**Visit note: contract-made servo motor, 10,000 a year**

The customer makes motion controllers and sells complete axes for packaging and assembly machines under its own name. It wants an AC servo motor made for it under contract.

**Ratings:** 2.9 N m at standstill, 11.5 N m peak and 1 kW at 6,000 rpm, in air up to 40 °C, bolted to a metal plate or gearbox. The supply is their 480 V drive, which gives 5 A lasting and 20 A peak. Rotor inertia at most 2.5 kg cm². No brake.

**Fits existing machines:**
- 85 mm square flange, pilot 80 j6, four 7 mm holes on a 100 mm circle. The M6 screws go in from the motor's side, with a straight key.
- Plain shaft end 14 k6, standing 30 mm out of the flange face.
- Two M23 connectors, 8-pole power and 12-pole signal. Each turns by hand through at least 180° with the other left as delivered, and holds against 0.5 N m.
- Single-turn sin/cos encoder, 1,024 periods, Hiperface.

**Room:** 100 mm wide, 135 mm high over the connectors and 245 mm behind the flange face, without cable plugs. Mass at most 5.5 kg.

**Shaft load:** belt pulleys pull with 450 N at the middle of the shaft end, plus 100 N along it. Bearings should last 20,000 hours at a mean 3,000 rpm.

**Environment:** machines are hosed down. The body must reach IP56 with plugs on. IP41 is enough at the shaft, but a lip seal must be possible as an option. Machine inspectors want an M4 earth terminal on the outside as well.

**Service:** their fitters change encoders in the field, and must not disturb the bearings to do it.

**Price:** 260 euros ex works at full volume, encoder included. They expect us to pay for tooling where it brings the piece price down.

# The design

## What the ratings ask of an 85 mm square

The flange fixes the width, so torque has to come from iron, copper and length. With a 46 mm bore and an 88.9 mm stack, 2.9 N m is a shear stress of 2.9 / (2π × 0.023² × 0.0889) = 9.8 kPa in the gap. The peak is 39 kPa. Both are reasonable for surface magnets without a fan, provided the yoke and slots get nearly all the width.

| Choice | Taken | Alternative, and why it loses |
|---|---|---|
| Outer wall | The laminations themselves | A 4 mm aluminium tube. The yoke is 5.7 mm at the screw holes and carries half a magnet's flux, 7 mm × 0.9 T, at 1.1 T. At the flat sides, where it is 5.9 mm, the tube would leave 1.9 mm and ask for 3.3 T |
| Poles | Eight | Four. Magnets twice as wide put 2.2 T in the same yoke |
| Closing the body | Tie screws from the flange into a connector housing, with a separate cover | Bolts from flange to cover. Taking off the cover would release the rear bearing, and the outer earth screw crosses their line |
| Shields | Die-cast | Milled from solid. No die to pay for, but most of each block becomes chips, 10,000 times a year |

The section is four lobes with hollows between them. The body stays at least 7 mm from each M6 screw's centre, and a cap head needs 5 mm.

## Winding for the customer's drive

Twelve teeth carry one coil each, four in series per phase. With 34 turns of 0.8 mm wire I estimate 0.79 N m/A and 47 V per 1,000 rpm. That gives 3.7 A at standstill and 282 V at 6,000 rpm. With 24 turns the motor would need 5.2 A, more than the drive gives.

A phase is 136 turns of 0.215 m, about 1.43 Ω hot, so standstill costs 3 × 3.7² × 1.43 = 59 W. Eight poles at 6,000 rpm mean 400 Hz, hence 0.35 mm sheet.

For 480 V, each slot has a film liner that stands 2.5 mm out of the stack. A T-shaped wedge closes the liner and parts the two coils. A moulded ring on the rear winding head gives each phase its own channel. Three thermistors trip at 140 °C.

## A light rotor that holds its magnets

Three rows of eight magnets sit on a steel core, each row turned on by 5°. Twelve slots and eight poles cog every 15°, so the three rows cancel. Moulded combs set pitch and skew.

At 6,000 rpm a 6.7 g magnet pulls with 0.0067 × 0.0209 × 628² = 55 N, or 0.14 MPa on its glue. An aramid band backs the glue and leaves 0.5 mm to the stator.

The core is hollowed to 30 mm at both ends, which saves about 0.27 kg cm² and gives balancing putty a place. Core 1.18, magnets 0.70 and shaft about 0.2 make 2.1 kg cm².

The core is pressed on with at least 0.018 mm of interference. That gives about 59 MPa over 27 mm, which holds over 100 N m at a friction of 0.12.

## Belt pull on the bearings

The pull acts 28.5 mm ahead of the front bearing's centre, and the bearings stand 110.4 mm apart. The front one takes 450 × 138.9 / 110.4 = 566 N and the rear one 116 N.

A 6004 (9.95 kN) is the fixed bearing. With 100 N outward and the 50 N preload its equivalent load is about 600 N, so it lasts (9,950 / 600)³ million turns, or 25,000 h. A 6201 slides at the rear under a wave washer.

Both seats are bored straight in aluminium, which saves steel sleeves. At 60 K of warming the 42 mm seat opens by about 0.025 mm more than the bearing. A bevelled circlip therefore clamps the front outer ring, and an O-ring stops the rear one creeping.

At the shaft's shoulder, bending is 22 MPa and peak torque adds 21 MPa of shear. The 0.5 mm root radius raises both by up to 2.2 times, together about 94 MPa, against some 250 MPa of fatigue strength for C45.

## Keeping a 0.5 mm gap true

A stack of 254 sheets is neither exact in length nor square. It is baked between two steel plates, then faced to 93 mm and bored 78 H7 from its own bore. The shields' 78 g7 spigots centre there. I estimate the rotor at most 0.13 mm off centre.

Four M4 × 130 screws at 2 N m give about 2.5 kN each. Their friction at a 40 mm radius holds 10,000 × 0.12 × 0.04 = 48 N m against 11.5.

## Pieces and how they are made

| Piece | Material | Process, and what it asks |
|---|---|---|
| Front and rear shield, rear cover | A380 | Die-cast: draft, cored lobes, 0.5 mm to machine |
| Connector housing | 6063-T6 | Extruded: one section, with rails behind the screw holes |
| Laminations | M270-35A | Stamped, bonded |
| End plates | DC01 | Stamped 2.5 mm, faced after baking |
| Slot liners, label | PET | Die-cut; the liners are folded hot |
| Insulators, wedges, link ring, combs | PA6-GF30 V0 | Injection-moulded |
| Shaft | C45 | Turned, ground |
| Rotor core | S355 | Turned from tube |
| Encoder support | 301 spring strip | Stamped |

Bought, among others: encoder, M23 receptacles, magnets, bearings, rings, screws, seals, thermistors and winding plug.

Painting comes before machining, so joint faces are bare and carry earth.

## Connectors that turn and stay put

A flat friction face under a 150 N spring would hold 0.2 × 150 × 0.0099 = 0.3 N m, and the spring's own rubbing about as much again, which leaves little above 0.5. I choose receptacles whose elbow sits on a 15° cone, which raises the face's share to 1.1 N m and earths the shell.

Inside, the leads end in a winding plug, an encoder plug and a ring terminal. The housing comes off without cutting a wire.

## Building and servicing

1. Fit the front bearing and circlip to the front shield, then press in the finished rotor.
2. Lower the stator over it on a guide, since the magnets pull sideways.
3. Add the rear shield and the wired housing, tighten the tie screws and plug in the winding.
4. Fit the encoder on its spring support, plug it in and close the cover.

To change an encoder, take off the cover's four screws, then the central M4, two M3 and the plug. The tie screws stay tight. The support moves to the new encoder with its three M3, and the commutation offset is stored again.

## Check against the brief

| Target | Verdict |
|---|---|
| 2.9 N m, 1 kW at 6,000 rpm, 5 A | To be tested; estimated 3.7 A and 282 V |
| 11.5 N m within 20 A | To be tested; estimated 17 A, as the iron begins to saturate |
| 40 °C air | To be tested. Through 0.062 m² of side wall at 12 W/m²K, 59 W alone would warm the body by 79 K, too much for the 115 °C encoder. The rating relies on the customer's plate: we must ask for its size and temperature, and work out the heat path through the flange before release |
| Inertia 2.5 kg cm² | Met: 2.1 |
| Flange, pilot, shaft end, screw access | Met; the shaft stands 30 mm out, 28 mm of it ahead of the shoulder. The pilot is held to j6 itself, +0.012/−0.007 mm, since limits eased by 0.001 mm each way for the lathe would miss the fit |
| Encoder type | Met, bought to it |
| M23 connectors, 180°, 0.5 N m | Poles met: 8 power places, the brake's four left empty, and 12 signal pins. Swing met: 232° power, 207° signal. Holding torque met by calculation: 1.1 N m at a friction of 0.2 |
| 100 × 135 × 245 mm | Met: 89 wide at the earth screw, 122.7 high, 221 behind the flange with the signal connector swung |
| 5.5 kg | Met: nominal 4.4; the pieces add up to about 4.8, to be weighed |
| Bearings 20,000 h | Fatigue life met by calculation: 25,000. Grease life isn't shown; it has to be worked out at the front bearing's temperature |
| IP56 body, IP41 shaft | To be tested; O-rings or gaskets at every screwed joint of the body and connectors |
| Optional lip seal | Seat met, for 20 × 30 × 7. Shaft open: the lip would run at 6.3 m/s on unhardened C45, so its track must be hardened to 55 HRC |
| Outer earth terminal | Met: M4, on a bare flat of the connector housing |
| Encoder change | Met: the tie screws keep hold of the rear bearing's shield |
| 260 euros | Not costed; quotes at 10,000 a year must be added up first. Served by cast shields, an extruded housing, no outer tube and no bearing sleeves |

Besides the open points in the table, one weak spot remains: bearing seats in soft aluminium. If a hot endurance run under belt pull wears them, steel sleeves must go in. Two more are within the brief: an open shaft exit unless the seal is ordered, and connectors that limit each other's swing.

design.py (build123d, millimetres) builds the pieces and their assembly, and ends with product, the parts list, where each made piece names the folder of its shop programs. Its other words: bodies: what moves as one, the first standing still; joins: how the copies of a body hold; joints: a tree, each at 0 in the pose drawn; holds_by: the pair that keeps a setting, or hand, or load; cables: drawn only; order: each copy with the way it comes from, and how far; show: about six seconds of the product at work; stands: false if it is held, hung or bolted down; mounted: what a wall, door or bench holds; in_place: wound, tied or threaded where it sits; yearly: how many are made in a year; spec: the ratings, loads, sizes and flows of such a product; drives: what moves each axis; tolerances: datums, sizes and fits that matter, by piece. Part 1 of 3:

FILE: design.py
"""AC servo motor, 85 mm flange: 8 poles, 2.9 N m at standstill, 6,000 rpm, sin/cos encoder, two swivelling M23 connectors.

The motor's pieces are drawn along their own z, from the flange toward the rear, with y toward the connectors.
"""
import math

from build123d import *


# ---- Outline: four lobes, with hollows that clear the mounting screws
WIDTH = 85
HALF = WIDTH / 2
LOBE_HALF, LOBE_R = 26.7, 4
HOLLOW_AT, HOLLOW_R = 29.3, 6
TIE_X, TIE_Y = 38, 22.5
TIE_L = 130
TIE_SPOTS = [(sx * TIE_X, sy * TIE_Y) for sx, sy in ((1, 1), (-1, 1), (-1, -1), (1, -1))]
M4_CLEAR, M3_CLEAR = 4.5, 3.4

# ---- Lengths, and where each part of the body begins behind the flange face
FRONT_L, STATOR_L, REAR_L, HOUSING_L, COVER_L = 23, 93, 18, 60, 6
SHEET_T, SHEETS = 0.35, 254  # laminations; one more or less is taken until the pack is within 0.2 of this length
STACK_L = SHEETS * SHEET_T
PLATE_SHEET, PLATE_T = 2.5, (STATOR_L - STACK_L) / 2  # end plates as stamped, and once the baked stator is faced to length
STACK_Z = FRONT_L + PLATE_T
STACK_END = STACK_Z + STACK_L
REAR_Z = FRONT_L + STATOR_L
HOUSING_Z = REAR_Z + REAR_L
COVER_Z = HOUSING_Z + HOUSING_L

# ---- Castings, and the spigot with its O-ring groove that all four body joints share
STOCK = 0.5  # on machined faces
DRAFT, INNER_DRAFT, POCKET_DRAFT, COVER_DRAFT = 1, 2, 1.5, 2
LEAD_IN = 0.3
REGISTER_D, REGISTER_PLAY, REGISTER_DEEP = 78, 0.03, 2.1  # H7/g7
SPIGOT_H, ROOM_R = 1.8, 37.5
GROOVE_D, GROOVE_W, GROOVE_DEEP = 80.1, 1.5, 0.9
BODY_RING = (GROOVE_D - GROOVE_W, 1.2)  # an O-ring 77 x 1.2, stretched onto the groove's inner wall, so that it stays when turned over
RIB_T, CAST_R = 2.5, 0.6
POCKET = [(9, 40.6, 1.45), (25.4, 40.6, 2.2), (26.7, 32, 1.45), (19.3, 37.1, 15)]  # cores out a lobe's corner, outside the O-ring
POCKET_FLOOR = 5.5
FRONT_DOWEL, REAR_DOWEL = (TIE_Y, -TIE_X), (-TIE_Y, -TIE_X)  # a spring pin clocks each joint, so that it closes one way only
DOWEL_HOLE, DOWEL_CORE, DOWEL_OUT, DOWEL_DEEP, DOWEL_L = 4.7, 4.4, 3, 4, 12
KEYHOLE_TO, KEYHOLE_W = (24.6, -35.3), 3.4  # in the front shield, the dowel's core has a tail that thins the flange

# ---- Front shield: IEC 60072 flange with pilot 80 j6 and bolt circle 100
FLANGE_T, FLANGE_R = 11, 7
BOLT_CIRCLE, BOLT_HOLE, BOLT_CHAMFER = 100, 7, 0.4
PILOT_D, PILOT_H, PILOT_CHAMFER = 80, 2.5, 0.4
PILOT_FLAT, FLAT_RELIEF = 38.5, 0.3
NOTCH_W, NOTCH_DEEP, NOTCH_NARROWS, NOTCH_DRAFT = 10, 9.7, 0.8, 3
HEAD_SEAT_D, HEAD_SEAT_Z = 7.6, 10  # spot-faced, so that each tie screw bears on bare metal
NECK_STEP, RAMP_W = 0.45, (16, 28)  # the middle of the flange's top slopes down to the neck
RIM_R, DISH_Z = 33.3, 0
RING_OUT_R, RING_IN_R, RING_Z = 25.2, 23.2, -1.5
MOAT_Z, NOSE_R, NOSE_Z = 4.5, 18.8, -1.5
SEAL_D, SEAL_FLOOR, EXIT_D = 30, 5.5, 24  # seat H8 (DIN 3760) for the optional lip seal 20 x 30 x 7
FRONT_BEARING = (20, 42, 12, 27)  # 6004: bore, outside, width, over the inner ring
FRONT_BEARING_Z, RELIEF_D, RELIEF = 7.5, 37, 0.5
FRONT_HUB_R, FRONT_WEB_Z, FRONT_RIB_Z = 24, 3.5, 13
BAY_AT, BAY_R = 38.5, 6  # thins the metal beside each mounting hole
CLIP_GROOVE_D, CLIP_BEVEL, CLIP_LAND, CLIP_RELIEF = 45, 15, 1.47, 0.2  # the circlip wedges on the groove's sloping flank, takes up the play and clamps the outer ring
CLIP_D, CLIP_T, CLIP_LUG, CLIP_B, CLIP_HOLE, CLIP_GAP = 43.6, 1.6, 5.9, 4.1, 2.5, 5.2  # as it sits behind a bearing of full width
CLIP_Z = FRONT_BEARING_Z + FRONT_BEARING[2]

# ---- Stator: 12 teeth, one coil on each
STACK_INSET, STACK_CORNER = 0.4, 5
SLOTS, BORE_D, TOOTH_W = 12, 46, 5.2
SLOT_PITCH = 360 / SLOTS
SLOT_FLOOR, SLOT_ROOF, SLOT_MOUTH, SLOT_R = 36.2, 25, 2.4, 1.25
LINER_T, LINER_LIP, LINER_OUT = 0.25, 2.8, 2.5  # it stands out of each end of the stack, for creepage at 480 V
LINER_L = STACK_L + 2 * LINER_OUT
INSULATOR_T, INSULATOR_H, INSULATOR_R = 1.2, 6, (35, 35.7, 36.8)  # ring's bore, wall's bore, outside
CAP_H, CAP_R = 1.5, 1.2  # the bar that covers a tooth's end
FOOT_W, FOOT_WALL = TOOTH_W - 0.1, 1.1  # a hollow foot under each bar stands on the tooth, between two liners
CHEEK_AT, CHEEK_T, CHEEK_W = 26.1, 1, 11.2  # keeps the coil 3 from the bearing's hub, and lets the wedges pass
TONGUE_W, TONGUE_L = 5, 4
KEY_W, KEY_H = 3, 1.5  # notches in the wall take the link ring's keys
COIL_FROM, COIL_TO, COIL_BUILD = CHEEK_AT + CHEEK_T, 34.1, (3.05, 4.45)
WIRE_D, TURNS = 0.8, 34
COIL_INSIDE = TOOTH_W + 2 * LINER_T
WEDGE_AT, WEDGE_W, WEDGE_T, WEDGE_OUT = SLOT_ROOF + LINER_T, 6, 0.8, 3  # shuts a slot over the liner's lips: 3.9 of creepage from coil to tooth
FIN_T, FIN_TO = 1, 34.9  # the wedge's fin parts the two phases in a slot
WEDGE_L = LINER_L + 2 * WEDGE_OUT
SENSOR_COILS, SENSOR_FROM, SENSOR_TO, SENSOR_SIDE, SENSOR_H = (4, 5, 6), 28.6, 34.8, (0.35, 4.5), 2.7  # one bead on a coil of each phase
STACK_PIN_L, STACK_PIN_WALL, STACK_PIN_SLOT = 50, 0.5, 0.5  # one from each end earths the varnished laminations, and stands out as a dowel

# ---- Link ring on the rear winding head: a walled channel for each phase and one for the thermistors, and the header in which the winding ends
CHANNELS, CHANNEL_W, CHANNEL_WALL, LINK_FLOOR, LINK_H = (28, 30.2, 32.4, 34.6), 1.3, 0.9, 1, 3  # U, V, W, thermistors
FIRST_COILS, OPENING = (2, 3, 4), 26  # of U, V and W; degrees of the opening over each coil
STAR_D, STAR_L, STAR_ANGLE, STAR_POCKET = 3, 7, 61, (46, 69)
HEADER_AT, HEADER_W, HEADER_D, HEADER_H, HEADER_WALL, HEADER_FLOOR = (-2.5, 28), 23, 8, 10, 1, 3
PEGS, PEG_D = [(-4, 25.1), (2, 25.3)], 1.8
HEADER_POLES, SENSOR_POLES, WINDING_PLUG_L = [(5.7, 28), (0, 28), (-5.7, 28)], [(-11.3, 26.5), (-11.3, 29.5)], 13

# ---- Rotor: three rows of eight crowned magnets, north and south outward in turn; each row is turned on by 5 degrees
POLES, ROWS, SKEW = 8, 3, 5
CORE_D, CORE_L, CORE_BORE, CORE_HOLLOW_D, CORE_HOLLOW_L, CORE_SHOULDER_D = 39, 90, 22, 30, 30, 41
CORE_Z = FRONT_L + (STATOR_L - CORE_L) / 2
MAGNET_W, MAGNET_T, MAGNET_EDGE, MAGNET_GAP, GLUE = 14, 2.75, 1, 0.1, 0.03
COMB_T, COMB_R, FINGER_TO, FINGER_L, FINGER_PLAY = 0.9, 21.5, 21, 4, 0.03  # a comb between two rows sets pitch and skew; the core's shoulder is as thick
ROW_L = CORE_L / ROWS
MAGNET_L = ROW_L - COMB_T - MAGNET_GAP
BAND_T = 0.25
PUTTY_L, PUTTY_T, PUTTY_ARC = 6, 1.5, 35

# ---- Rear shield
REAR_BEARING = (12, 32, 10, 18.4)  # 6201
BALL_SHARE = 0.29  # a ball's size, of the bearing's outside less its bore
WAVE_H = 1.6
REAR_SPRING = (26.4, 31.6, 0.4, WAVE_H, 3)  # bore, outside, thickness, height at 50 N, waves; 35 N/mm, free it stands 3 high
WAVE_PRESS = 0.3  # a wave washer is drawn only so far into what it presses on
SHIM_ID, SHIM_OD, SHIM_T = 22, 31.9, 0.5  # between wave washer and bearing
SEAT_RING, SEAT_GROOVE_Z, SEAT_GROOVE_W = (31.5, 1.5), 7, 2  # a greased O-ring stops the outer ring creeping, and keeps washer and shim in the seat
REAR_WEB, REAR_HUB, REAR_HUB_R, REAR_FLOOR, REAR_RIB_Z = (13, 16), (1.5, 17.5), 19.5, 15, 11.5
REAR_BEARING_Z = REAR_Z + REAR_FLOOR - SHIM_T - WAVE_H - REAR_BEARING[2]
REAR_JOINTS = ((0, -1), (REAR_L, 1))  # each joint face, and the way its spigot points
WINDOW_W, WINDOW_H, WINDOW_R = HEADER_W + 2, HEADER_D + 2, 2  # the winding's header stands through it
POSTS, POST_R, POST_D, POST_TOP, POST_ANGLE, POST_THREAD = 2, 32, 6.4, 26, 14, 7  # opposite posts carry the encoder's support
EARTH_BOSS, EARTH_BOSS_D, EARTH_BOSS_TOP, EARTH_LUG_ANGLE = (26.5, -5), 9, 20, 100

# ---- Shaft: end 14 k6, standing 30 out of the flange, with a centre hole DIN 332 D M5
END_D, END_L = 14, 30
SHOULDER_Z, SEAL_LEAD = -2, (0.4, 1)  # a hub seats 0.5 ahead of the shield's nose; the lead-in for a seal's lip
CENTRE_THREAD, CENTRE_MOUTH = 12.5, 8.1  # the standard's short counterbore under the cone is left out
COLLAR_D, TAIL_D, PRESS, K_FIT = 24, 18, 0.04, 0.01
CORE_SEAT = (CORE_Z + CORE_HOLLOW_L, CORE_Z + CORE_L - CORE_HOLLOW_L)
ROOT_R = 0.5  # DIN 748
SNAP_T, SNAP_B, SNAP_GAP, SNAP_GROOVE_W = 1.2, 1.75, 2, 1.3  # of the snap rings on the shaft and in the swivels
SHAFT_GROOVE_D = 19.2  # ahead of the front bearing; spread, the ring passes the shaft's exit
RELIEF_W, RELIEF_DEEP = 1.5, 0.25  # where the grinding wheel runs out
SHAFT_END, PLUG_D, PLUG_L, PLUG_THREAD = 139.5, 7, 7, 9.5  # takes the encoder's plug-in shaft

# ---- Encoder and its spring support
SUPPORT_T, SUPPORT_BORE, SUPPORT_SLOT, EYE_R = 0.8, 20, 1.3, 3.5
ARM_W, INNER_ARM_L, OUTER_ARM_L = 1.8, 21, 22  # from an arm's screw to its root on the frame
FRAME_H, FRAME_R, HUB_SIDE, HUB_TAPER_AT, HUB_TIP, WINDOW_FOOT = 47, 15, 12.5, -4, 1.8, 7  # the frame stays clear of the winding's plug and leads
SUPPORT_Z = REAR_Z + POST_TOP
ENCODER_Z = SUPPORT_Z + SUPPORT_T
ENCODER_L, ENCODER_D, ENCODER_RIM_D, ENCODER_NOSE_D = 40, 42, 50, 18
LUG_R, LUG_D, LUG_H, LUG_ANGLE = 14.5, 7, 7, 60
ENCODER_SHAFT_D, ENCODER_SHAFT_L = 10, 30
SOCKET_Z, SOCKET_W, SOCKET_L, PLUG_TOP, PLUG_KEY, CONTACT_PITCH = 20, 10, 6, 26, 2, 2

# ---- Connector housing and rear cover
HOUSING_INSET, PAD_W = 0.4, 31
HOUSING_BORE = REGISTER_D - 2 * STOCK
CONNECTOR_AT = (15, 45)  # power, feedback
BASE_SCREWS, BASE_THREAD, LEAD_HOLE = 20, 6.5, 14
RAIL_R, RAILS = 3.4, [(-BASE_SCREWS / 2, 37), (BASE_SCREWS / 2, 37), (33.5, 20.5)]  # keep the holes for connectors and earth screw blind
TIE_THREAD, THREAD_MOUTH = 7.5, 0.4
EARTH_AT, EARTH_FACE, EARTH_THREAD = (21.5, 33), 41.7, 7.4
EARTH_FLAT_W, EARTH_FLAT_BELOW, EARTH_FLAT_R = 15, 10, 3.2
COVER_INSET, COVER_EDGE = 0.6, 1.5
COVER_WALL, EAR_T, EAR_R = 2.5, 2, 4.5
WASHER_T, LOCK_WASHER_T = 0.8, 0.9
PAN_HEADS = {2.5: (2.5, 2.1), 3: (2.8, 2.4), 4: (4, 3.1)}  # ISO 7045: radius and height
TERMINAL_T, TERMINAL_BARREL, TERMINAL_REACH = 0.75, 3.3, 11  # of the inner earth lead
LABEL_W, LABEL_L, LABEL_R, LABEL_T, LABEL_AT = 6.5, 20, 1, 0.1, (19.2, 45)

# ---- Angled M23 connector: z rises from the pad, the barrel points along x
BASE_W, BASE_H, BASE_SEAT, BASE_POCKET_R = 25, 7.3, 4.3, 3.2
NECK_D, NECK_BORE, NECK_TOP, LIP_TOP = 16, 11, 16, 12.4
CONE_R, CONE_H, CONE_ANGLE, CONE_LIFT = 10.2, 2, 15, 0.3
SWIVEL_SPRING = (16.2, 20, 0.4, 1, 4)  # bore, outside, thickness, height at 150 N, waves; free it stands 1.3 high
NECK_GROOVE_D, NECK_RING_Z = 15.4, LIP_TOP + SWIVEL_SPRING[3]
BASE_RING, SWIVEL_RING, SWIVEL_RING_Z, BARREL_RING = (17, 1.5), (13.6, 1.5), 11.1, (20, 1.5)
ELBOW_R, ELBOW_BELLY, ELBOW_TOP, SKIRT_R, ELBOW_ROOM_W = 13.2, 10.5, 37.7, 11.2, 16.4
BARREL_Z, HOOD_END = 24.3, 24.3
POWER_NOSE, POWER_CHIN = [(11, 21), (21, 17.3, 8), (HOOD_END, 14.2, 1.5)], 2
SIGNAL_NOSE = [(2, 19.5), (11, 13.6, 8), (HOOD_END, 12, 1)]
THREAD_D, THREAD_FROM, THREAD_TO, BARREL_D, BARREL_END, BARREL_BORE = 23, 26.3, 35.3, 21.3, 40.7, 19  # M23 x 1
HOOD_SCREW, HOOD_SEAT, EAR_BULGE = (-3.5, 10.2), 35.4, 3
FLUTE_AT, FLUTE_ANGLE, FLUTE_R = 19.7, 137, 8  # a hollow behind each screw's ear
SEAM_BACK, SEAM_STEP, SEAM_SIDE, SEAM_FRONT, SEAM_R, GASKET_T = 34.5, -6, 31.6, 6.3, 8.5, 0.3
GASKET_FREE = 0.37  # before the hood squeezes it
SLEEVE_BORE, SLEEVE_D, SLEEVE_Z, SLEEVE_L = 9.5, 10.5, -3, 15  # gathers the leads where they twist in the neck
INSERT_D, INSERT_FROM, INSERT_TO, INSERT_STOP, PIN_TO = 18, 14, 28, 0.6, 37
INSERT_L = INSERT_TO - INSERT_FROM
RIB_W, RIB_R = 2, 7.9  # the polarising key in each barrel, for insert and plug
PIN_SUNK, TOWER_D, TOWER_H, EARTH_LEAD = 4, 3.6, 2, 2  # the phases' crimps lie deep in the insert, and their pins stand on towers; earth makes first
LEAF_W, LEAF_T, LEAF_Z, LEAF_L, LEAF_PRESS = 2.4, 0.3, 1.5, 11, 0.25  # bonds the earth pin to the hood
POWER_PINS, EARTH_PIN = [(4, 1), (0, -3.8), (-4, 1)], (0, 6)  # U, V, W and earth, across and up from the barrel's axis
BRAKE_PINS = [(6.2, -3), (3.8, -6), (-3.8, -6), (-6.2, -3)]  # left empty: there is no brake
SIGNAL_PINS = [(p.position.X, p.position.Y) for p in [*PolarLocations(5.5, 9, 90), *PolarLocations(2, 3, 30)]]

UP = (Align.CENTER, Align.CENTER, Align.MIN)


def polar(r, angle):
    return r * math.cos(math.radians(angle)), r * math.sin(math.radians(angle))


def lean(height, angle):
    """How far a drafted wall moves over that height."""
    return height * math.tan(math.radians(angle))


def rounded(corners):
    """An outline through (x, y) or (x, y, radius)."""
    with BuildSketch() as outline:
        Polygon(*[c[:2] for c in corners], align=None)
        for x, y, radius in [c for c in corners if len(c) == 3]:
            fillet(outline.vertices().sort_by_distance((x, y, 0))[0], radius)
    face = outline.face()
    return face if face.normal_at().Z > 0 else -face


def half_section(corners):
    """Half a section through (r, z) or (r, z, radius), to be revolved about z."""
    return Plane.XZ * rounded(corners)


def lobe_corners(inset, corner):
    """The corners of the body's outline, drawn in by inset."""
    slope = math.atan2(HOLLOW_AT - LOBE_HALF, HALF - HOLLOW_AT)
    side, hollow = LOBE_HALF - inset * (1 - math.sin(slope)) / math.cos(slope), HOLLOW_AT - inset / (math.cos(slope) + math.sin(slope))
    quarter = [(HALF - inset, side, corner - inset), (hollow, hollow, HOLLOW_R + inset), (side, HALF - inset, corner - inset)]
    return [(x * c - y * s, x * s + y * c, r) for c, s in ((1, 0), (0, 1), (-1, 0), (0, -1)) for x, y, r in quarter]


def lobed(start, end, draft, inset=0.0):
    """The two end sections of a drafted length of the body."""
    return [Pos(0, 0, z) * rounded(lobe_corners(inset + lean(z - start, draft), LOBE_R)) for z in (start, end)]


def spigot_stock(z, way):
    """The ring on a casting from which a spigot is turned."""
    wall, face, tip = REGISTER_D / 2 + STOCK, z + way * STOCK, z + way * (SPIGOT_H + STOCK)
    return half_section([(0, face), (wall + 0.1, face), (wall, tip), (0, tip)])


def spigot_cut(z, way):
    """What the lathe takes off a joint face at z, whose spigot points to way."""
    r, top, inside = (REGISTER_D - REGISTER_PLAY) / 2, z + way * SPIGOT_H, ROOM_R - 1
    return half_section([(WIDTH, z), (r, z), (r, top - way * LEAD_IN), (r - LEAD_IN, top), (inside, top), (inside, top + way * 2), (WIDTH, top + way * 2)])


def groove_cut(z, way):
    """The O-ring groove round a spigot."""
    inner, outer, floor = (GROOVE_D - GROOVE_W) / 2, (GROOVE_D + GROOVE_W) / 2, z - way * GROOVE_DEEP
    return half_section([(inner, z), (outer, z), (outer, floor), (inner, floor)])


# ---------------------------------------------------------------- shields, housing and cover

def pocket_outlines(swap=1, dowel=None):
    """In the upright lobes or, with -1, in those that the tie screws pass; the corner with a dowel has none."""
    corners = [(sx, sy) for sx in (1, -1) for sy in (1, -1) if (sx * TIE_Y, sy * TIE_X)[::swap] != dowel]
    return [rounded([(*(sx * x, sy * y)[::swap], r) for x, y, r in POCKET]) for sx, sy in corners]


def corner_pockets(mouth, floors, dowel):
    """Pockets in the corners of the lobes, and the cored hole for a dowel."""
    with BuildPart() as pockets:
        for floor, swap in zip(floors, (1, -1)):
            with BuildSketch(Plane.XY.offset(mouth)):
                add(pocket_outlines(swap, dowel))
            extrude(amount=floor - mouth, taper=POCKET_DRAFT)
            fillet(pockets.edges(Select.LAST).group_by(Axis.Z)[0], CAST_R)
        with Locations((*dowel, floors[0])):
            Cone(DOWEL_CORE / 2 - lean(mouth - floors[0], POCKET_DRAFT), DOWEL_CORE / 2, mouth - floors[0], align=UP)
        fillet(pockets.edges(Select.LAST).group_by(Axis.Z)[0], CAST_R)
    return pockets.part


def tie_notches():
    """The four notches for the heads of the tie screws."""
    with BuildPart() as notches:
        with BuildSketch(Plane.XY.offset(NOTCH_DEEP)):
            with Locations(*[(x + math.copysign(NOTCH_W / 2, x), y) for x, y in TIE_SPOTS]):
                SlotOverall(2 * NOTCH_W - NOTCH_NARROWS, NOTCH_W - NOTCH_NARROWS)
        extrude(amount=-(NOTCH_DEEP + STOCK), taper=-NOTCH_DRAFT)
        fillet(notches.edges().group_by(Axis.Z)[-1], CAST_R)
    return notches.part


def front_shield_casting():
    pilot, tip, seat = PILOT_D / 2 + STOCK, FRONT_L + SPIGOT_H + STOCK, FRONT_BEARING[1] / 2 - STOCK
    hub_end, relief = FRONT_L + STOCK, FRONT_BEARING_Z - RELIEF
    with BuildPart() as casting:
        with BuildSketch(Plane.XY.offset(-STOCK)):
            RectangleRounded(WIDTH, WIDTH, FLANGE_R)
        extrude(amount=FLANGE_T + STOCK, taper=DRAFT)
        for z, level in ((-STOCK, HALF + 0.02), (FLANGE_T, HALF - NECK_STEP + 0.02)):
            with BuildSketch(Plane.XY.offset(z)):
                add(rounded([(side * w / 2, level + rise) for side, rise, w in ((-1, 0, RAMP_W[0]), (1, 0, RAMP_W[0]), (1, NECK_STEP, RAMP_W[1]), (-1, NECK_STEP, RAMP_W[1]))]))
        loft(ruled=True, mode=Mode.SUBTRACT)
        loft(lobed(FLANGE_T, hub_end, DRAFT, NECK_STEP), ruled=True)
        revolve(half_section([(0, -PILOT_H), (pilot - 0.1, -PILOT_H), (pilot, -STOCK), (0, -STOCK)]), Axis.Z)
        revolve(spigot_stock(FRONT_L, 1), Axis.Z)
        # the face: dish, ring, moat and nose, then the cored bores
        revolve(half_section([
            (0, -PILOT_H), (RIM_R, -PILOT_H), (RIM_R - 0.4, DISH_Z, 0.8), (RING_OUT_R + 0.3, DISH_Z, 0.8), (RING_OUT_R, RING_Z, 0.4), (RING_IN_R, RING_Z, 0.4),
            (RING_IN_R - 0.5, MOAT_Z, 1), (NOSE_R + 0.5, MOAT_Z, 1), (NOSE_R, NOSE_Z, 0.4), (SEAL_D / 2 - STOCK, NOSE_Z), (SEAL_D / 2 - STOCK - 0.45, SEAL_FLOOR - STOCK, 0.8),
            (EXIT_D / 2 - STOCK, SEAL_FLOOR - STOCK), (EXIT_D / 2 - STOCK - 0.2, relief), (RELIEF_D / 2 - 0.2, relief), (RELIEF_D / 2, FRONT_BEARING_Z + STOCK),
            (seat - 0.5, FRONT_BEARING_Z + STOCK, 0.8), (seat, hub_end), (FRONT_HUB_R, hub_end), (FRONT_HUB_R, tip), (0, tip)]), Axis.Z, mode=Mode.SUBTRACT)
        # room for the winding head, round the bearing's hub
        revolve(half_section([
            (FRONT_HUB_R, hub_end), (FRONT_HUB_R + 0.55, FRONT_BEARING_Z, 2), (FRONT_HUB_R + 2.5, FRONT_WEB_Z, 1.5), (ROOM_R - lean(tip - FRONT_WEB_Z, INNER_DRAFT), FRONT_WEB_Z, 1.5),
            (ROOM_R, tip), (FRONT_HUB_R, tip)]), Axis.Z, mode=Mode.SUBTRACT)
        with BuildSketch(Plane.XY.offset(tip)):
            with PolarLocations(BAY_AT - BAY_R, 4, 45):
                Circle(BAY_R)
        extrude(amount=FRONT_WEB_Z - tip, taper=1, mode=Mode.SUBTRACT)
        with BuildSketch(Plane.XY.offset(FRONT_WEB_Z - 1)):
            with PolarLocations((FRONT_HUB_R + ROOM_R) / 2 + 0.3, 8, 22.5):
                Rectangle(ROOM_R - FRONT_HUB_R + 1.4, RIB_T + 0.5)
        extrude(amount=FRONT_RIB_Z - FRONT_WEB_Z + 1, taper=INNER_DRAFT)
        fillet(casting.edges(Select.NEW), CAST_R)
        # the pilot is flattened beside each notch, so that a key reaches the screw
        add(pilot_flats(), mode=Mode.SUBTRACT)
        add(tie_notches(), mode=Mode.SUBTRACT)
        add(corner_pockets(hub_end, (POCKET_FLOOR, HEAD_SEAT_Z + POCKET_FLOOR), FRONT_DOWEL), mode=Mode.SUBTRACT)
        with BuildSketch(Plane.XY.offset(hub_end)):
            SlotCenterPoint((Vector(FRONT_DOWEL) + KEYHOLE_TO) / 2, KEYHOLE_TO, KEYHOLE_W)
        extrude(amount=POCKET_FLOOR + CAST_R - hub_end, taper=POCKET_DRAFT, mode=Mode.SUBTRACT)
        with Locations((0, 0, -STOCK)):
            with PolarLocations(BOLT_CIRCLE / 2, 4, 45):
                Cone(BOLT_HOLE / 2 - 0.45, BOLT_HOLE / 2 - 0.15, FLANGE_T + STOCK, align=UP, mode=Mode.SUBTRACT)
    return casting.part


def pilot_flats():
    with BuildPart() as flats:
        for x, y in TIE_SPOTS:
            wedge = half_section([(PILOT_FLAT, -PILOT_H), (PILOT_FLAT + 0.3, FLAT_RELIEF), (HALF, FLAT_RELIEF), (HALF, -PILOT_H)])
            extrude(Rot(0, 0, math.degrees(math.atan2(y, x))) * wedge, 15, both=True)
        with Locations((0, 0, -PILOT_H)):
            Cone(PILOT_D / 2 + 1, PILOT_D / 2 + STOCK + 0.1, PILOT_H + FLAT_RELIEF, align=UP, mode=Mode.INTERSECT)
    return flats.part


def clip_flank(r):
    """Where the circlip groove's sloping flank lies at that radius, behind the bearing."""
    return CLIP_LAND - lean(r - FRONT_BEARING[1] / 2, CLIP_BEVEL)


def make_front_shield():
    pilot, seal, seat, clip = PILOT_D / 2, SEAL_D / 2, FRONT_BEARING[1] / 2, CLIP_GROOVE_D / 2
    hub_end = FRONT_L + STOCK
    with BuildPart() as shield:
        add(front_shield_casting())
        # flange face and pilot
        revolve(half_section([(WIDTH, 0), (pilot, 0), (pilot, PILOT_CHAMFER - PILOT_H), (pilot - PILOT_CHAMFER, -PILOT_H), (WIDTH, -PILOT_H)]), Axis.Z, mode=Mode.SUBTRACT)
        # seal seat, shaft exit, bearing seat with its shoulder, circlip groove
        revolve(half_section([
            (0, NOSE_Z), (seal + LEAD_IN, NOSE_Z), (seal, NOSE_Z + LEAD_IN), (seal, SEAL_FLOOR), (EXIT_D / 2, SEAL_FLOOR), (EXIT_D / 2, FRONT_BEARING_Z),
            (seat, FRONT_BEARING_Z), (seat, CLIP_Z - CLIP_RELIEF), (clip, CLIP_Z - CLIP_RELIEF), (clip, CLIP_Z + clip_flank(clip)), (seat, CLIP_Z + CLIP_LAND),
            (seat, hub_end - 0.5), (seat + 0.5, hub_end), (0, hub_end)]), Axis.Z, mode=Mode.SUBTRACT)
        revolve(spigot_cut(FRONT_L, 1), Axis.Z, mode=Mode.SUBTRACT)
        revolve(groove_cut(FRONT_L, 1), Axis.Z, mode=Mode.SUBTRACT)
        with Locations(Plane(origin=(0, 0, 0), z_dir=(0, 0, -1))):
            with PolarLocations(BOLT_CIRCLE / 2, 4, 45):
                CounterSinkHole(BOLT_HOLE / 2, BOLT_HOLE / 2 + BOLT_CHAMFER, FLANGE_T + 1, 90)
        with Locations(*TIE_SPOTS):
            Cylinder(M4_CLEAR / 2, FRONT_L, align=UP, mode=Mode.SUBTRACT)
            Cylinder(HEAD_SEAT_D / 2, HEAD_SEAT_Z, align=UP, mode=Mode.SUBTRACT)
        with Locations((*FRONT_DOWEL, FRONT_L)):
            add(drilled(DOWEL_HOLE, DOWEL_DEEP), mode=Mode.SUBTRACT)
    return shield.part


def rear_shield_casting():
    tip, end, seat = -SPIGOT_H - STOCK, REAR_L + STOCK, REAR_BEARING[1] / 2 - STOCK
    with BuildPart() as casting:
        loft(lobed(-STOCK, end, DRAFT), ruled=True)
        for z, way in REAR_JOINTS:
            revolve(spigot_stock(z, way), Axis.Z)
        # room for the winding head, the bearing's hub and its cored bore
        revolve(half_section([
            (0, tip), (ROOM_R, tip), (ROOM_R - lean(REAR_WEB[0] - tip, 2.5), REAR_WEB[0], 1.5), (REAR_HUB_R + 0.3, REAR_WEB[0], 1.5), (REAR_HUB_R - 0.3, REAR_HUB[0]), (seat, REAR_HUB[0]),
            (seat - 0.5, REAR_FLOOR - STOCK, 0.8), (SHIM_ID / 2 - STOCK, REAR_FLOOR - STOCK), (SHIM_ID / 2 - STOCK - 0.2, REAR_HUB[1]), (0, REAR_HUB[1])]), Axis.Z, mode=Mode.SUBTRACT)
        # the back of the web
        revolve(half_section([
            (0, REAR_HUB[1]), (REAR_HUB_R - 1.5, REAR_HUB[1]), (REAR_HUB_R, REAR_WEB[1], 1), (ROOM_R - 0.2, REAR_WEB[1], 0.8), (ROOM_R, REAR_L - tip), (0, REAR_L - tip)]), Axis.Z, mode=Mode.SUBTRACT)
        with BuildSketch(Plane.XY.offset(REAR_WEB[0] + 1)):
            with PolarLocations((REAR_HUB_R + ROOM_R) / 2, 4, 180, 240):  # clear of header and star point
                Rectangle(ROOM_R - REAR_HUB_R + 2, RIB_T + 0.3)
        extrude(amount=REAR_RIB_Z - REAR_WEB[0] - 1, taper=4)
        fillet(casting.edges(Select.NEW), CAST_R)
        with Locations((0, 0, REAR_WEB[1] - 1)):
            with PolarLocations(POST_R, POSTS, POST_ANGLE):
                Cone(POST_D / 2 + 0.4, POST_D / 2, POST_TOP + STOCK - REAR_WEB[1] + 1, align=UP)
            fillet(casting.edges(Select.NEW), CAST_R)
            with Locations(EARTH_BOSS):
                Cone(EARTH_BOSS_D / 2 + 0.3, EARTH_BOSS_D / 2, EARTH_BOSS_TOP + STOCK - REAR_WEB[1] + 1, align=UP)
            fillet(casting.edges(Select.NEW), CAST_R)
        with BuildSketch(Plane.XY.offset(REAR_WEB[1])):
            with Locations(HEADER_AT):
                RectangleRounded(WINDOW_W, WINDOW_H, WINDOW_R)
        extrude(amount=REAR_WEB[0] - REAR_WEB[1] - 1, taper=-5, mode=Mode.SUBTRACT)
        add(corner_pockets(end, (POCKET_FLOOR, POCKET_FLOOR), REAR_DOWEL), mode=Mode.SUBTRACT)
    return casting.part


def make_rear_shield():
    seat = REAR_BEARING[1] / 2  # H6: the bearing slides here
    with BuildPart() as shield:
        add(rear_shield_casting())
        for z, way in REAR_JOINTS:
            revolve(spigot_cut(z, way), Axis.Z, mode=Mode.SUBTRACT)
            revolve(groove_cut(z, way), Axis.Z, mode=Mode.SUBTRACT)
        revolve(half_section([
            (0, REAR_HUB[0]), (seat + 0.5, REAR_HUB[0]), (seat, REAR_HUB[0] + 0.5), (seat, REAR_FLOOR), (SHIM_ID / 2, REAR_FLOOR), (SHIM_ID / 2, REAR_L), (0, REAR_L)]), Axis.Z, mode=Mode.SUBTRACT)
        with Locations(*TIE_SPOTS):
            Cylinder(M4_CLEAR / 2, REAR_L, align=UP, mode=Mode.SUBTRACT)
        with Locations((0, 0, SEAT_GROOVE_Z)):
            Cylinder(SEAT_RING[0] / 2 + SEAT_RING[1], SEAT_GROOVE_W, mode=Mode.SUBTRACT)
        with Locations(Location((*REAR_DOWEL, 0), (180, 0, 0)), Location((*REAR_DOWEL, REAR_L))):
            CounterSinkHole(DOWEL_HOLE / 2, DOWEL_HOLE / 2 + LEAD_IN, REAR_L, 90)
        with Locations((0, 0, POST_TOP)):
            with PolarLocations(POST_R, POSTS, POST_ANGLE):
                Cylinder(POST_D, 1, align=UP, mode=Mode.SUBTRACT)
                add(tapped(3, 0.5, POST_THREAD), mode=Mode.SUBTRACT)
        with Locations((*EARTH_BOSS, EARTH_BOSS_TOP)):
            Cylinder(EARTH_BOSS_D / 2 + 1, 1, align=UP, mode=Mode.SUBTRACT)
            Hole(4 / 2, EARTH_BOSS_TOP - REAR_WEB[0])  # M4
    return shield.part


def drilled_depth(pitch, thread):
    return thread + 1.6 * pitch


def tapped(d, pitch, thread):
    """A blind tapped hole below z = 0: the thread, the run of the tap drill and its 140 degree point."""
    core, deep = (d - pitch) / 2, drilled_depth(pitch, thread)
    with BuildPart() as hole:
        revolve(half_section([(0, 0), (d / 2, 0), (d / 2, -thread), (core, -thread), (core, -deep), (0, -deep - lean(core, 20))]), Axis.Z)
    return hole.part


def drilled(d, deep):
    """A blind hole below z = 0, with a chamfered mouth and a 140 degree point."""
    with BuildPart() as hole:
        revolve(half_section([(0, 0), (d / 2 + LEAD_IN, 0), (d / 2, -LEAD_IN), (d / 2, -deep), (0, -deep - lean(d / 2, 20))]), Axis.Z)
    return hole.part


def base_screw_spots():
    """Where the connectors' screws stand on the pad: across, and along the housing."""
    return [(p.position.X, z + p.position.Y) for z in CONNECTOR_AT for p in GridLocations(BASE_SCREWS, BASE_SCREWS, 2, 2)]


def housing_section():
    """The extruded profile."""
    with BuildSketch() as section:
        add(rounded(lobe_corners(HOUSING_INSET, LOBE_R)))
        with Locations((0, HALF - STOCK)):
            RectangleRounded(PAD_W, 4 * STOCK, STOCK)
        Circle(HOUSING_BORE / 2, mode=Mode.SUBTRACT)
        with Locations(*RAILS):
            Circle(RAIL_R)
        fillet([v for v in section.vertices() if abs(math.hypot(v.X, v.Y) - HOUSING_BORE / 2) < 0.01 and v.Y > 1], 1.5)
        add(pocket_outlines(dowel=REAR_DOWEL), mode=Mode.SUBTRACT)
    return section.face()


def make_connector_housing():
    ends = ((0, 180), (HOUSING_L, 0))
    with BuildPart() as housing:
        extrude(housing_section(), HOUSING_L)
        register = half_section([(0, 0), (REGISTER_D / 2 + LEAD_IN, 0), (REGISTER_D / 2, -LEAD_IN), (REGISTER_D / 2, -REGISTER_DEEP), (0, -REGISTER_DEEP)])
        for z, turn in ends:
            revolve(Location((0, 0, z), (turn, 0, 0)) * register, Axis.Z, mode=Mode.SUBTRACT)
        # M4 for the tie screws in front and for the cover behind
        with Locations(*[Location((x, y, z), (turn, 0, 0)) for x, y in TIE_SPOTS for z, turn in ends]):
            add(tapped(4, 0.7, TIE_THREAD), mode=Mode.SUBTRACT)
            CounterSinkHole(4 / 2, 4 / 2 + THREAD_MOUTH, 1, 90)
        with Locations(Location((*REAR_DOWEL, 0), (180, 0, 0))):
            add(drilled(M4_CLEAR, DOWEL_L - DOWEL_OUT), mode=Mode.SUBTRACT)
        # the connectors' pad
        with Locations(*[Location((0, HALF, z), (-90, 0, 0)) for z in CONNECTOR_AT]):
            Box(2 * PAD_W, HOUSING_L, 2, align=UP, mode=Mode.SUBTRACT)
            CounterSinkHole(LEAD_HOLE / 2, LEAD_HOLE / 2 + LEAD_IN, 12, 90)
        with Locations(*[Location((x, HALF, z), (-90, 0, 0)) for x, z in base_screw_spots()]):
            add(tapped(3, 0.5, BASE_THREAD), mode=Mode.SUBTRACT)
        # bare flat for the outer earth screw and a cable lug, open to the lobe's edge
        with BuildSketch(Plane.YZ.offset(EARTH_FACE)):
            with Locations(EARTH_AT):
                RectangleRounded(2 * EARTH_FLAT_BELOW, EARTH_FLAT_W, EARTH_FLAT_R)
        extrude(amount=2, mode=Mode.SUBTRACT)
        with Locations(Location((EARTH_FACE, *EARTH_AT), (0, 90, 0))):
            add(tapped(4, 0.7, EARTH_THREAD), mode=Mode.SUBTRACT)
    return housing.part


def cover_casting():
    tip = -SPIGOT_H - STOCK
    with BuildPart() as casting:
        loft(lobed(-STOCK, COVER_L, COVER_DRAFT, COVER_INSET), ruled=True)
        fillet(casting.edges().group_by(Axis.Z)[-1], COVER_EDGE)
        revolve(spigot_stock(0, -1), Axis.Z)
        revolve(half_section([(0, tip), (ROOM_R, tip), (ROOM_R - 0.5, COVER_L - COVER_WALL, 1.5), (0, COVER_L - COVER_WALL)]), Axis.Z, mode=Mode.SUBTRACT)
        # the lobes' corners are stepped down for the screw heads
        with BuildSketch(Plane.XY.offset(EAR_T)):
            with Locations(*[(x + math.copysign(EAR_R, x), y + math.copysign(EAR_R, y)) for x, y in TIE_SPOTS]):
                RectangleRounded(4 * EAR_R, 4 * EAR_R, EAR_R)
        extrude(amount=COVER_L, taper=-3, mode=Mode.SUBTRACT)
    return casting.part


def make_rear_cover():
    with BuildPart() as cover:
        add(cover_casting())
        revolve(spigot_cut(0, -1), Axis.Z, mode=Mode.SUBTRACT)
        revolve(groove_cut(0, -1), Axis.Z, mode=Mode.SUBTRACT)
        with Locations(*TIE_SPOTS):
            Cylinder(M4_CLEAR / 2, EAR_T, align=UP, mode=Mode.SUBTRACT)
    return cover.part


def make_label():
    with BuildPart() as label:
        with BuildSketch():
            RectangleRounded(LABEL_W, LABEL_L, LABEL_R)
        extrude(amount=LABEL_T)
    return label.part


# ---------------------------------------------------------------- stator

def slot_half(u, from_tooth=0.0):
    """Half the width of a slot at u from the axis, kept from_tooth clear of the teeth."""
    half = math.radians(SLOT_PITCH / 2)
    return u * math.tan(half) - (TOOTH_W / 2 + from_tooth) / math.cos(half)


def slot_corners():
    """One slot along +x, open toward the bore."""
    side = [(BORE_D / 2 - 1, SLOT_MOUTH / 2, 0.3), (SLOT_ROOF, SLOT_MOUTH / 2, 0.3), (SLOT_ROOF, slot_half(SLOT_ROOF), SLOT_R), (SLOT_FLOOR, slot_half(SLOT_FLOOR), SLOT_R)]
    return [(u, -v, r) for u, v, r in side] + side[::-1]


def stack_holes():
    """Eight holes, so that a lamination fits whichever way it is turned; four take the tie screws, two the pins."""
    return TIE_SPOTS + [(y, x) for x, y in TIE_SPOTS]


def make_stator_lamination():
    with BuildPart() as lamination:
        with BuildSketch():
            add(rounded(lobe_corners(STACK_INSET, STACK_CORNER)))
            Circle(BORE_D / 2, mode=Mode.SUBTRACT)
            with PolarLocations(0, SLOTS):
                add(rounded(slot_corners()), mode=Mode.SUBTRACT)
            with Locations(*stack_holes()):
                Circle(M4_CLEAR / 2, mode=Mode.SUBTRACT)
        extrude(amount=SHEET_T)
    return lamination.part


def make_stack_end_plate():
    with BuildPart() as plate:
        with BuildSketch():
            add(rounded(lobe_corners(STACK_INSET, STACK_CORNER)))
            with Locations(*stack_holes()):
                Circle(M4_CLEAR / 2, mode=Mode.SUBTRACT)
        extrude(amount=PLATE_T)
        with Locations((0, 0, PLATE_T)):
            CounterSinkHole(REGISTER_D / 2, REGISTER_D / 2 + LEAD_IN, PLATE_T, 90)  # takes a shield's spigot; turned on the baked stator, true to its bore
    return plate.part


def make_slot_liner():
    def skin(inset):
        roof, floor = SLOT_ROOF + inset, SLOT_FLOOR - inset
        side = [(roof, slot_half(roof, inset), SLOT_R - inset), (floor, slot_half(floor, inset), SLOT_R - inset)]
        return rounded([(u, -v, r) for u, v, r in side] + side[::-1])

    with BuildPart() as liner:
        with BuildSketch():
            add(skin(0))
            add(skin(LINER_T), mode=Mode.SUBTRACT)
            with Locations((SLOT_ROOF, 0)):
                Rectangle(2, 2 * (slot_half(SLOT_ROOF) - LINER_LIP), mode=Mode.SUBTRACT)  # open for the winding needle
        extrude(amount=LINER_L)
    return liner.part


def make_end_insulator():
    ring, wall, outside = INSULATOR_R
    with BuildPart() as insulator:
        revolve(half_section([(ring, 0), (outside, 0), (outside - 0.1, INSULATOR_H), (wall + 0.1, INSULATOR_H), (wall, INSULATOR_T, 0.35), (ring + 0.05, INSULATOR_T)]), Axis.Z)
        for tooth in PolarLocations(0, SLOTS, SLOT_PITCH / 2):
            cap = rounded([(-COIL_INSIDE / 2, 0), (COIL_INSIDE / 2, 0), (COIL_INSIDE / 2 - 0.03, CAP_H, CAP_R), (0.03 - COIL_INSIDE / 2, CAP_H, CAP_R)])
            extrude(tooth * (Plane.YZ.offset(CHEEK_AT + CHEEK_T / 2) * cap), wall - CHEEK_AT - CHEEK_T / 2 + 0.3)
        with BuildSketch():
            with PolarLocations(CHEEK_AT + CHEEK_T / 2, SLOTS, SLOT_PITCH / 2):
                Rectangle(CHEEK_T, CHEEK_W)
        extrude(amount=INSULATOR_H, taper=0.6)
        # a tongue in each slot centres the insulator and holds the liner
        with BuildSketch():
            with PolarLocations((ring + SLOT_FLOOR - LINER_T) / 2, SLOTS):
                Rectangle(SLOT_FLOOR - LINER_T - ring, TONGUE_W)
        extrude(amount=-TONGUE_L, taper=1)
        for inset, draft, mode in ((0, 1, Mode.ADD), (FOOT_WALL, -1, Mode.SUBTRACT)):
            with BuildSketch():
                with PolarLocations((CHEEK_AT + CHEEK_T / 2 + wall) / 2, SLOTS, SLOT_PITCH / 2):
                    RectangleRounded(wall - CHEEK_AT - CHEEK_T / 2 - 2 * inset, FOOT_W - 2 * inset, 0.5)
            extrude(amount=-LINER_OUT, taper=draft, mode=mode)
        with BuildSketch(Plane.XY.offset(INSULATOR_H - KEY_H)):
            with PolarLocations(wall, SLOTS):
                Rectangle(4, KEY_W)
        extrude(amount=KEY_H, taper=-2, mode=Mode.SUBTRACT)
    return insulator.part


def make_slot_wedge():
    """A T section along y: the strip that shuts the slot lies on z = 0, and the fin rises between the coils."""
    tip = FIN_TO - WEDGE_AT
    side = [(WEDGE_W / 2, 0), (WEDGE_W / 2 - lean(WEDGE_T, 3), WEDGE_T), (FIN_T / 2, WEDGE_T, 0.3), (FIN_T / 2 - lean(tip, 0.6), tip)]
    with BuildPart() as wedge:
        extrude(half_section(side + [(-x, *rest) for x, *rest in side[::-1]]), WEDGE_L / 2, both=True)
        # the fin's ends slope, and lead it in between the coils
        extrude(Plane.YZ * rounded([(-WEDGE_L / 2, 0), (WEDGE_L / 2, 0), (WEDGE_L / 2 - 1, tip), (1 - WEDGE_L / 2, tip)]), WEDGE_W, both=True, mode=Mode.INTERSECT)
    return wedge.part


def coil_angle(coil):
    return (coil + 0.5) * SLOT_PITCH


def channel(first, last, start, end, floor):
    """What is cut from the link ring between two channels and two angles, from its top down to floor."""
    inner, outer, draft = CHANNELS[first] - CHANNEL_W / 2, CHANNELS[last] + CHANNEL_W / 2, lean(LINK_H - floor, 0.6)
    blend = [0.3] if floor else []
    with BuildPart() as room:
        revolve(Rot(0, 0, start) * half_section([(inner + draft, floor, *blend), (outer - draft, floor, *blend), (outer, LINK_H), (inner, LINK_H)]), Axis.Z, end - start)
    return room.part

def make_link_ring():
    inner, outer, rim = CHANNELS[0] - CHANNEL_W / 2 - CHANNEL_WALL, CHANNELS[-1] + CHANNEL_W / 2 + CHANNEL_WALL, INSULATOR_R[2] - 0.1
    with BuildPart() as ring:
        revolve(half_section([(inner - 0.05, 0), (rim, 0), (rim - 0.02, LINK_FLOOR), (outer + 0.03, LINK_FLOOR), (outer, LINK_H), (inner, LINK_H)]), Axis.Z)
        with Locations(*PEGS):
            Cone(PEG_D + 0.05, PEG_D, LINK_H, align=UP)
            Cylinder(PEG_D / 2, LINK_H, align=UP, mode=Mode.SUBTRACT)
        for k in range(len(CHANNELS)):
            add(channel(k, k, 0, 360, LINK_FLOOR), mode=Mode.SUBTRACT)
        add(channel(0, 2, *STAR_POCKET, LINK_FLOOR), mode=Mode.SUBTRACT)
        # each coil's two ends come up into the channel of its phase, and each bead's into the outer one
        for k, first in enumerate(FIRST_COILS):
            for coil in range(first, first + SLOTS, 3):
                start = coil_angle(coil) - (4 if coil == FIRST_COILS[0] else OPENING / 2)
                add(channel(k, k, start, coil_angle(coil) + OPENING / 2, 0), mode=Mode.SUBTRACT)
        for coil in SENSOR_COILS:
            add(channel(3, 3, coil * SLOT_PITCH - 3, coil * SLOT_PITCH + 11, 0), mode=Mode.SUBTRACT)
        with BuildSketch():
            with PolarLocations(rim - 0.55, 3, -SLOT_PITCH):
                Rectangle(0.9, KEY_W - 0.1)
        extrude(amount=0.2 - KEY_H, taper=1)
    return ring.part


def make_winding_header():
    with BuildPart() as header:
        with Locations(HEADER_AT):
            Box(HEADER_W, HEADER_D, HEADER_H, align=UP)
        with BuildSketch(Plane.XY.offset(HEADER_FLOOR)):
            add(winding_plug_outline(0))
        extrude(amount=HEADER_H, mode=Mode.SUBTRACT)
        chamfer(header.edges(Select.LAST).group_by(Axis.Z)[-1], LEAD_IN)
        with BuildSketch():
            with Locations(*PEGS):
                Circle(PEG_D / 2 - GLUE)
        extrude(amount=0.5 - LINK_H)
    return header.part


def winding_plug_outline(grown):
    """Its cut corner lets it in one way only."""
    (x, y), w, d = HEADER_AT, (HEADER_W + grown) / 2 - HEADER_WALL, (HEADER_D + grown) / 2 - HEADER_WALL
    return rounded([(x - w, y - d), (x + w, y - d), (x + w, y + d - PLUG_KEY), (x + w - PLUG_KEY, y + d), (x - w, y + d)])


def make_winding_plug():
    with BuildPart() as plug:
        extrude(winding_plug_outline(PRESS), WINDING_PLUG_L)
        chamfer(plug.edges().group_by(Axis.Z)[0], LEAD_IN)
    return plug.part


def make_coil():
    """Round the tooth that lies along +x; its turns are drawn as one solid"""
    length = LINER_L + 2 * CAP_H
    with BuildPart() as coil:
        for x, build in zip((COIL_FROM, COIL_TO), COIL_BUILD):
            with BuildSketch(Plane.YZ.offset(x)):
                RectangleRounded(COIL_INSIDE + 2 * build, length + 2 * build, CAP_R + build)
        loft(ruled=True)
        with BuildSketch(Plane.YZ):
            RectangleRounded(COIL_INSIDE, length, CAP_R)
        extrude(amount=HALF, mode=Mode.SUBTRACT)
    return coil.part


def coil_build(x):
    return COIL_BUILD[0] + (COIL_BUILD[1] - COIL_BUILD[0]) * (x - COIL_FROM) / (COIL_TO - COIL_FROM)


def make_thermistor():
    """A sleeved bead, drawn with the resin that beds it on a coil's shoulder, in the slot along +x; z = 0 is the link ring's underside"""
    with BuildPart() as sensor:
        with BuildSketch():
            with Locations((SENSOR_FROM, SENSOR_SIDE[0])):
                Rectangle(SENSOR_TO - SENSOR_FROM, SENSOR_SIDE[1] - SENSOR_SIDE[0], align=Align.MIN)
        extrude(amount=-SENSOR_H)
        add(Pos(0, 0, -LINER_L / 2 - INSULATOR_H) * Rot(0, 0, coil_angle(0)) * make_coil(), mode=Mode.SUBTRACT)
    return sensor.part


def make_spring_pin(length):
    with BuildPart() as pin:
        Cylinder(M4_CLEAR / 2, length, align=UP)
        chamfer(pin.edges().filter_by(GeomType.CIRCLE), STACK_PIN_WALL / 2)
        Hole(M4_CLEAR / 2 - STACK_PIN_WALL)
        Box(M4_CLEAR, STACK_PIN_SLOT, length, align=(Align.MIN, Align.CENTER, Align.MIN), mode=Mode.SUBTRACT)
    return pin.part


def make_star_point():
    """Its sleeve is flattened where resin beds it on the link ring's floor, at z = 0."""
    with BuildPart() as splice:
        with Locations((0, 0, STAR_D / 2 - 0.3)):
            Cylinder(STAR_D / 2, STAR_L, rotation=(90, 0, 0))
        fillet(splice.edges().filter_by(GeomType.CIRCLE), 0.2)
        split(bisect_by=Plane.XY)
    return splice.part


# ---------------------------------------------------------------- rotor

JOURNALS = (END_D + K_FIT, FRONT_BEARING[0] + K_FIT, CORE_BORE + PRESS, REAR_BEARING[0] + K_FIT)
RELIEFS = [(JOURNALS[1], CLIP_Z - RELIEF_W), (JOURNALS[2], CORE_SEAT[0]), (JOURNALS[3], REAR_BEARING_Z)]  # journal, and where its relief begins


def shaft_outline(grinding_stock=0.0):
    """The shaft's outside from end to end, as (r, z)."""
    end, front, seat, rear = [d / 2 + grinding_stock for d in JOURNALS]
    collar, tail, c, lead = COLLAR_D / 2, TAIL_D / 2, 0.5 + grinding_stock, 1 + grinding_stock / LEAD_IN
    lip, ramp = [v * (1 + grinding_stock / SEAL_LEAD[0]) for v in SEAL_LEAD]
    return [(end - c, -END_L), (end, c - END_L), (end, SHOULDER_Z, ROOT_R), (front - lip, SHOULDER_Z), (front, SHOULDER_Z + ramp),
            (front, CLIP_Z), (collar - LEAD_IN, CLIP_Z), (collar, CLIP_Z + LEAD_IN),
            (collar, CORE_SEAT[0]), (seat, CORE_SEAT[0]), (seat, CORE_SEAT[1] - lead), (seat - lead * LEAD_IN, CORE_SEAT[1]), (tail, CORE_SEAT[1]),
            (tail, REAR_BEARING_Z - LEAD_IN), (tail - LEAD_IN, REAR_BEARING_Z), (rear, REAR_BEARING_Z), (rear, SHAFT_END - lead), (rear - lead * LEAD_IN, SHAFT_END)]


def make_shaft():
    with BuildPart() as shaft:
        revolve(half_section([(0, -END_L), *shaft_outline(), (0, SHAFT_END)]), Axis.Z)
        for d, z in RELIEFS:
            revolve(half_section([(d / 2 - RELIEF_DEEP, z), (d, z), (d, z + RELIEF_W), (d / 2 - RELIEF_DEEP, z + RELIEF_W)]), Axis.Z, mode=Mode.SUBTRACT)
        with Locations((0, 0, FRONT_BEARING_Z - SNAP_GROOVE_W)):
            add(make_ring(SHAFT_GROOVE_D, COLLAR_D, SNAP_GROOVE_W), mode=Mode.SUBTRACT)
        with Locations(Location((0, 0, -END_L), (180, 0, 0))):
            add(tapped(5, 0.8, CENTRE_THREAD), mode=Mode.SUBTRACT)
            CounterSinkHole(5 / 2, CENTRE_MOUTH / 2, 4, 60)
        with Locations((0, 0, SHAFT_END)):
            CounterSinkHole(PLUG_D / 2, PLUG_D / 2 + LEAD_IN, PLUG_L + 1, 60)
            add(tapped(4, 0.7, PLUG_L + 1 + PLUG_THREAD), mode=Mode.SUBTRACT)
    return shaft.part


def make_rotor_core():
    bore, hollow, outside, shoulder, c = CORE_BORE / 2, CORE_HOLLOW_D / 2, CORE_D / 2, CORE_SHOULDER_D / 2, LEAD_IN
    half = CORE_L / 2
    hub, stop = half - CORE_HOLLOW_L, COMB_T - half
    end = [(bore, hub - c), (bore + c, hub), (hollow, hub, 0.4), (hollow, half - c), (hollow + c, half)]
    skin = [(outside - c, half), (outside, half - c), (outside, stop + RELIEF_W), (outside - RELIEF_DEEP, stop + RELIEF_W), (outside - RELIEF_DEEP, stop),
            (shoulder, stop), (shoulder, c - half), (shoulder - c, -half)]  # the first row of magnets stops on the shoulder
    with BuildPart() as core:
        revolve(half_section(end + skin + [(r, -z, *radius) for r, z, *radius in end[::-1]]), Axis.Z)
    return core.part


def make_magnet_comb():
    """A ring with eight fingers on each face, which stand between the magnets; those behind are turned on by the skew."""
    half, bore = math.radians(180 / POLES), CORE_D / 2 + GLUE
    side = [(u, u * math.tan(half) - (MAGNET_W / 2 + FINGER_PLAY) / math.cos(half)) for u in (bore + 0.05, FINGER_TO)]
    with BuildPart() as comb:
        revolve(half_section([(bore, 0), (COMB_R, 0), (COMB_R - 0.02, COMB_T), (bore + 0.02, COMB_T)]), Axis.Z)
        for z, way, turn in ((0, -1, 0), (COMB_T, 1, SKEW)):
            with BuildSketch(Plane.XY.offset(z)):
                with PolarLocations(0, POLES, 180 / POLES + turn):
                    add(rounded([(u, -v) for u, v in side] + side[::-1]))
            extrude(amount=way * FINGER_L, taper=1)
    return comb.part


def make_magnet():
    back = CORE_D / 2 + GLUE
    edge = math.sqrt(back ** 2 - (MAGNET_W / 2) ** 2)
    with BuildPart() as magnet:
        with BuildSketch():
            with BuildLine():
                ThreePointArc((edge, -MAGNET_W / 2), (back, 0), (edge, MAGNET_W / 2))
                ThreePointArc((edge + MAGNET_EDGE, -MAGNET_W / 2), (CORE_D / 2 + MAGNET_T, 0), (edge + MAGNET_EDGE, MAGNET_W / 2))
                for side in (-1, 1):
                    Line((edge, side * MAGNET_W / 2), (edge + MAGNET_EDGE, side * MAGNET_W / 2))
            make_face()
        extrude(amount=MAGNET_L)
    return magnet.part


def make_rotor_band():
    """The cord runs straight from crown to crown, and is drawn round"""
    with BuildPart() as band:
        Cylinder(CORE_D / 2 + MAGNET_T + BAND_T, CORE_L)
        Cylinder(CORE_D / 2 + MAGNET_T, CORE_L, mode=Mode.SUBTRACT)
    return band.part


def make_balancing_putty():
    wall = CORE_HOLLOW_D / 2 - 0.02
    with BuildPart() as putty:
        revolve(half_section([(wall, 0), (wall, PUTTY_L), (wall - PUTTY_T, PUTTY_L - 1, 1), (wall - PUTTY_T, 1, 1)]), Axis.Z, PUTTY_ARC)
    return putty.part


# ---------------------------------------------------------------- encoder

def support_corners():
    """The frame, with an upright arm on each side that ends in the eye for a post."""
    (x, y), eye = polar(POST_R, POST_ANGLE), EYE_R - 0.1
    inner, outer, root = x - ARM_W / 2, x + ARM_W / 2, y - OUTER_ARM_L
    side, top, neck = x - EYE_R - SUPPORT_SLOT, FRAME_H / 2, y - 1.5 * EYE_R
    half = [(side - ARM_W, -top, 8), (outer, root - ARM_W, 3), (outer, neck, 2), (x + EYE_R, y - EYE_R / 2, 3), (x + EYE_R, y + EYE_R, eye),
            (x - EYE_R, y + EYE_R, eye), (x - EYE_R, y - EYE_R / 2, 3), (inner, neck, 2), (inner, root, ARM_W), (side, root, ARM_W), (side, top, FRAME_R)]
    return half + [(-u, -v, r) for u, v, r in half]


def support_slots():
    """The two cuts that free the hub from the frame, but for two level arms."""
    x, y = polar(LUG_R, LUG_ANGLE)
    outer, inner, root, tip = y + EYE_R, y + EYE_R - ARM_W, x - INNER_ARM_L, -LUG_R - EYE_R
    gap, end = SUPPORT_SLOT, SUPPORT_SLOT / 2 - 0.05
    slot = [(HUB_SIDE, outer, EYE_R), (root, outer, end), (root, outer + gap, end), (HUB_SIDE + gap, outer + gap, EYE_R + gap)]
    window = [(tip, HUB_TIP, 3), (HUB_TAPER_AT, inner - gap, 6), (x - EYE_R, inner - gap, end), (x - EYE_R, inner, end),
              (root, inner, 1.5), (root, WINDOW_FOOT, 1.5), (tip - gap, HUB_TIP + gap / 2, 3)]
    return [half + [(u, -v, r) for u, v, r in half[::-1]] for half in (slot, window)]


def make_encoder_support():
    """Two crossed pairs of arms take torque along their length; one pair or the other bends with the shaft's run-out, and both with its growth."""
    with BuildPart() as support:
        with BuildSketch():
            add(rounded(support_corners()))
            for corners in support_slots():
                add(rounded(corners), mode=Mode.SUBTRACT)
            Circle(SUPPORT_BORE / 2, mode=Mode.SUBTRACT)
            for radius, count, angle in ((POST_R, POSTS, POST_ANGLE), (LUG_R, 3, LUG_ANGLE)):
                with PolarLocations(radius, count, angle):
                    Circle(M3_CLEAR / 2, mode=Mode.SUBTRACT)
        extrude(amount=SUPPORT_T)
    return support.part


def make_encoder_body():
    nose, body, rim, bore = ENCODER_NOSE_D / 2, ENCODER_D / 2, ENCODER_RIM_D / 2, ENCODER_SHAFT_D / 2 + 0.03
    shaft_top = SHAFT_END + ENCODER_SHAFT_L - ENCODER_Z
    with BuildPart() as encoder:
        revolve(half_section([
            (bore, -1.5), (nose, -1.5, 0.5), (nose, 3), (body - 5, 3, 1), (body - 5, LUG_H), (body - 1, LUG_H, 2), (body, ENCODER_L - 10), (rim - 1, ENCODER_L - 10, 0.5), (rim - 1, ENCODER_L - 6),
            (rim, ENCODER_L - 6), (rim, ENCODER_L, 1.5), (4, ENCODER_L), (4, shaft_top + 0.05), (bore, shaft_top + 0.05)]), Axis.Z)
        with PolarLocations(LUG_R, 3, LUG_ANGLE):
            Cylinder(LUG_D / 2, LUG_H, align=UP)
            Cylinder(3 / 2, LUG_H, align=UP, mode=Mode.SUBTRACT)  # M3
        with Locations((0, body, SOCKET_Z)):
            Box(SOCKET_W + 2, 4, SOCKET_L + 2)
            Box(SOCKET_W, 6, SOCKET_L, mode=Mode.SUBTRACT)
            with Locations((0, 0, SOCKET_L / 2)):
                Box(PLUG_KEY, 6, 1.2, mode=Mode.SUBTRACT)
    return encoder.part


def make_encoder_shaft():
    plug = PLUG_D / 2 - 0.01
    with BuildPart() as shaft:
        revolve(half_section([(2.1, -PLUG_L), (plug - LEAD_IN, -PLUG_L), (plug, LEAD_IN - PLUG_L), (plug, 0), (ENCODER_SHAFT_D / 2, 0), (ENCODER_SHAFT_D / 2, ENCODER_SHAFT_L), (2.1, ENCODER_SHAFT_L)]), Axis.Z)
    return shaft.part
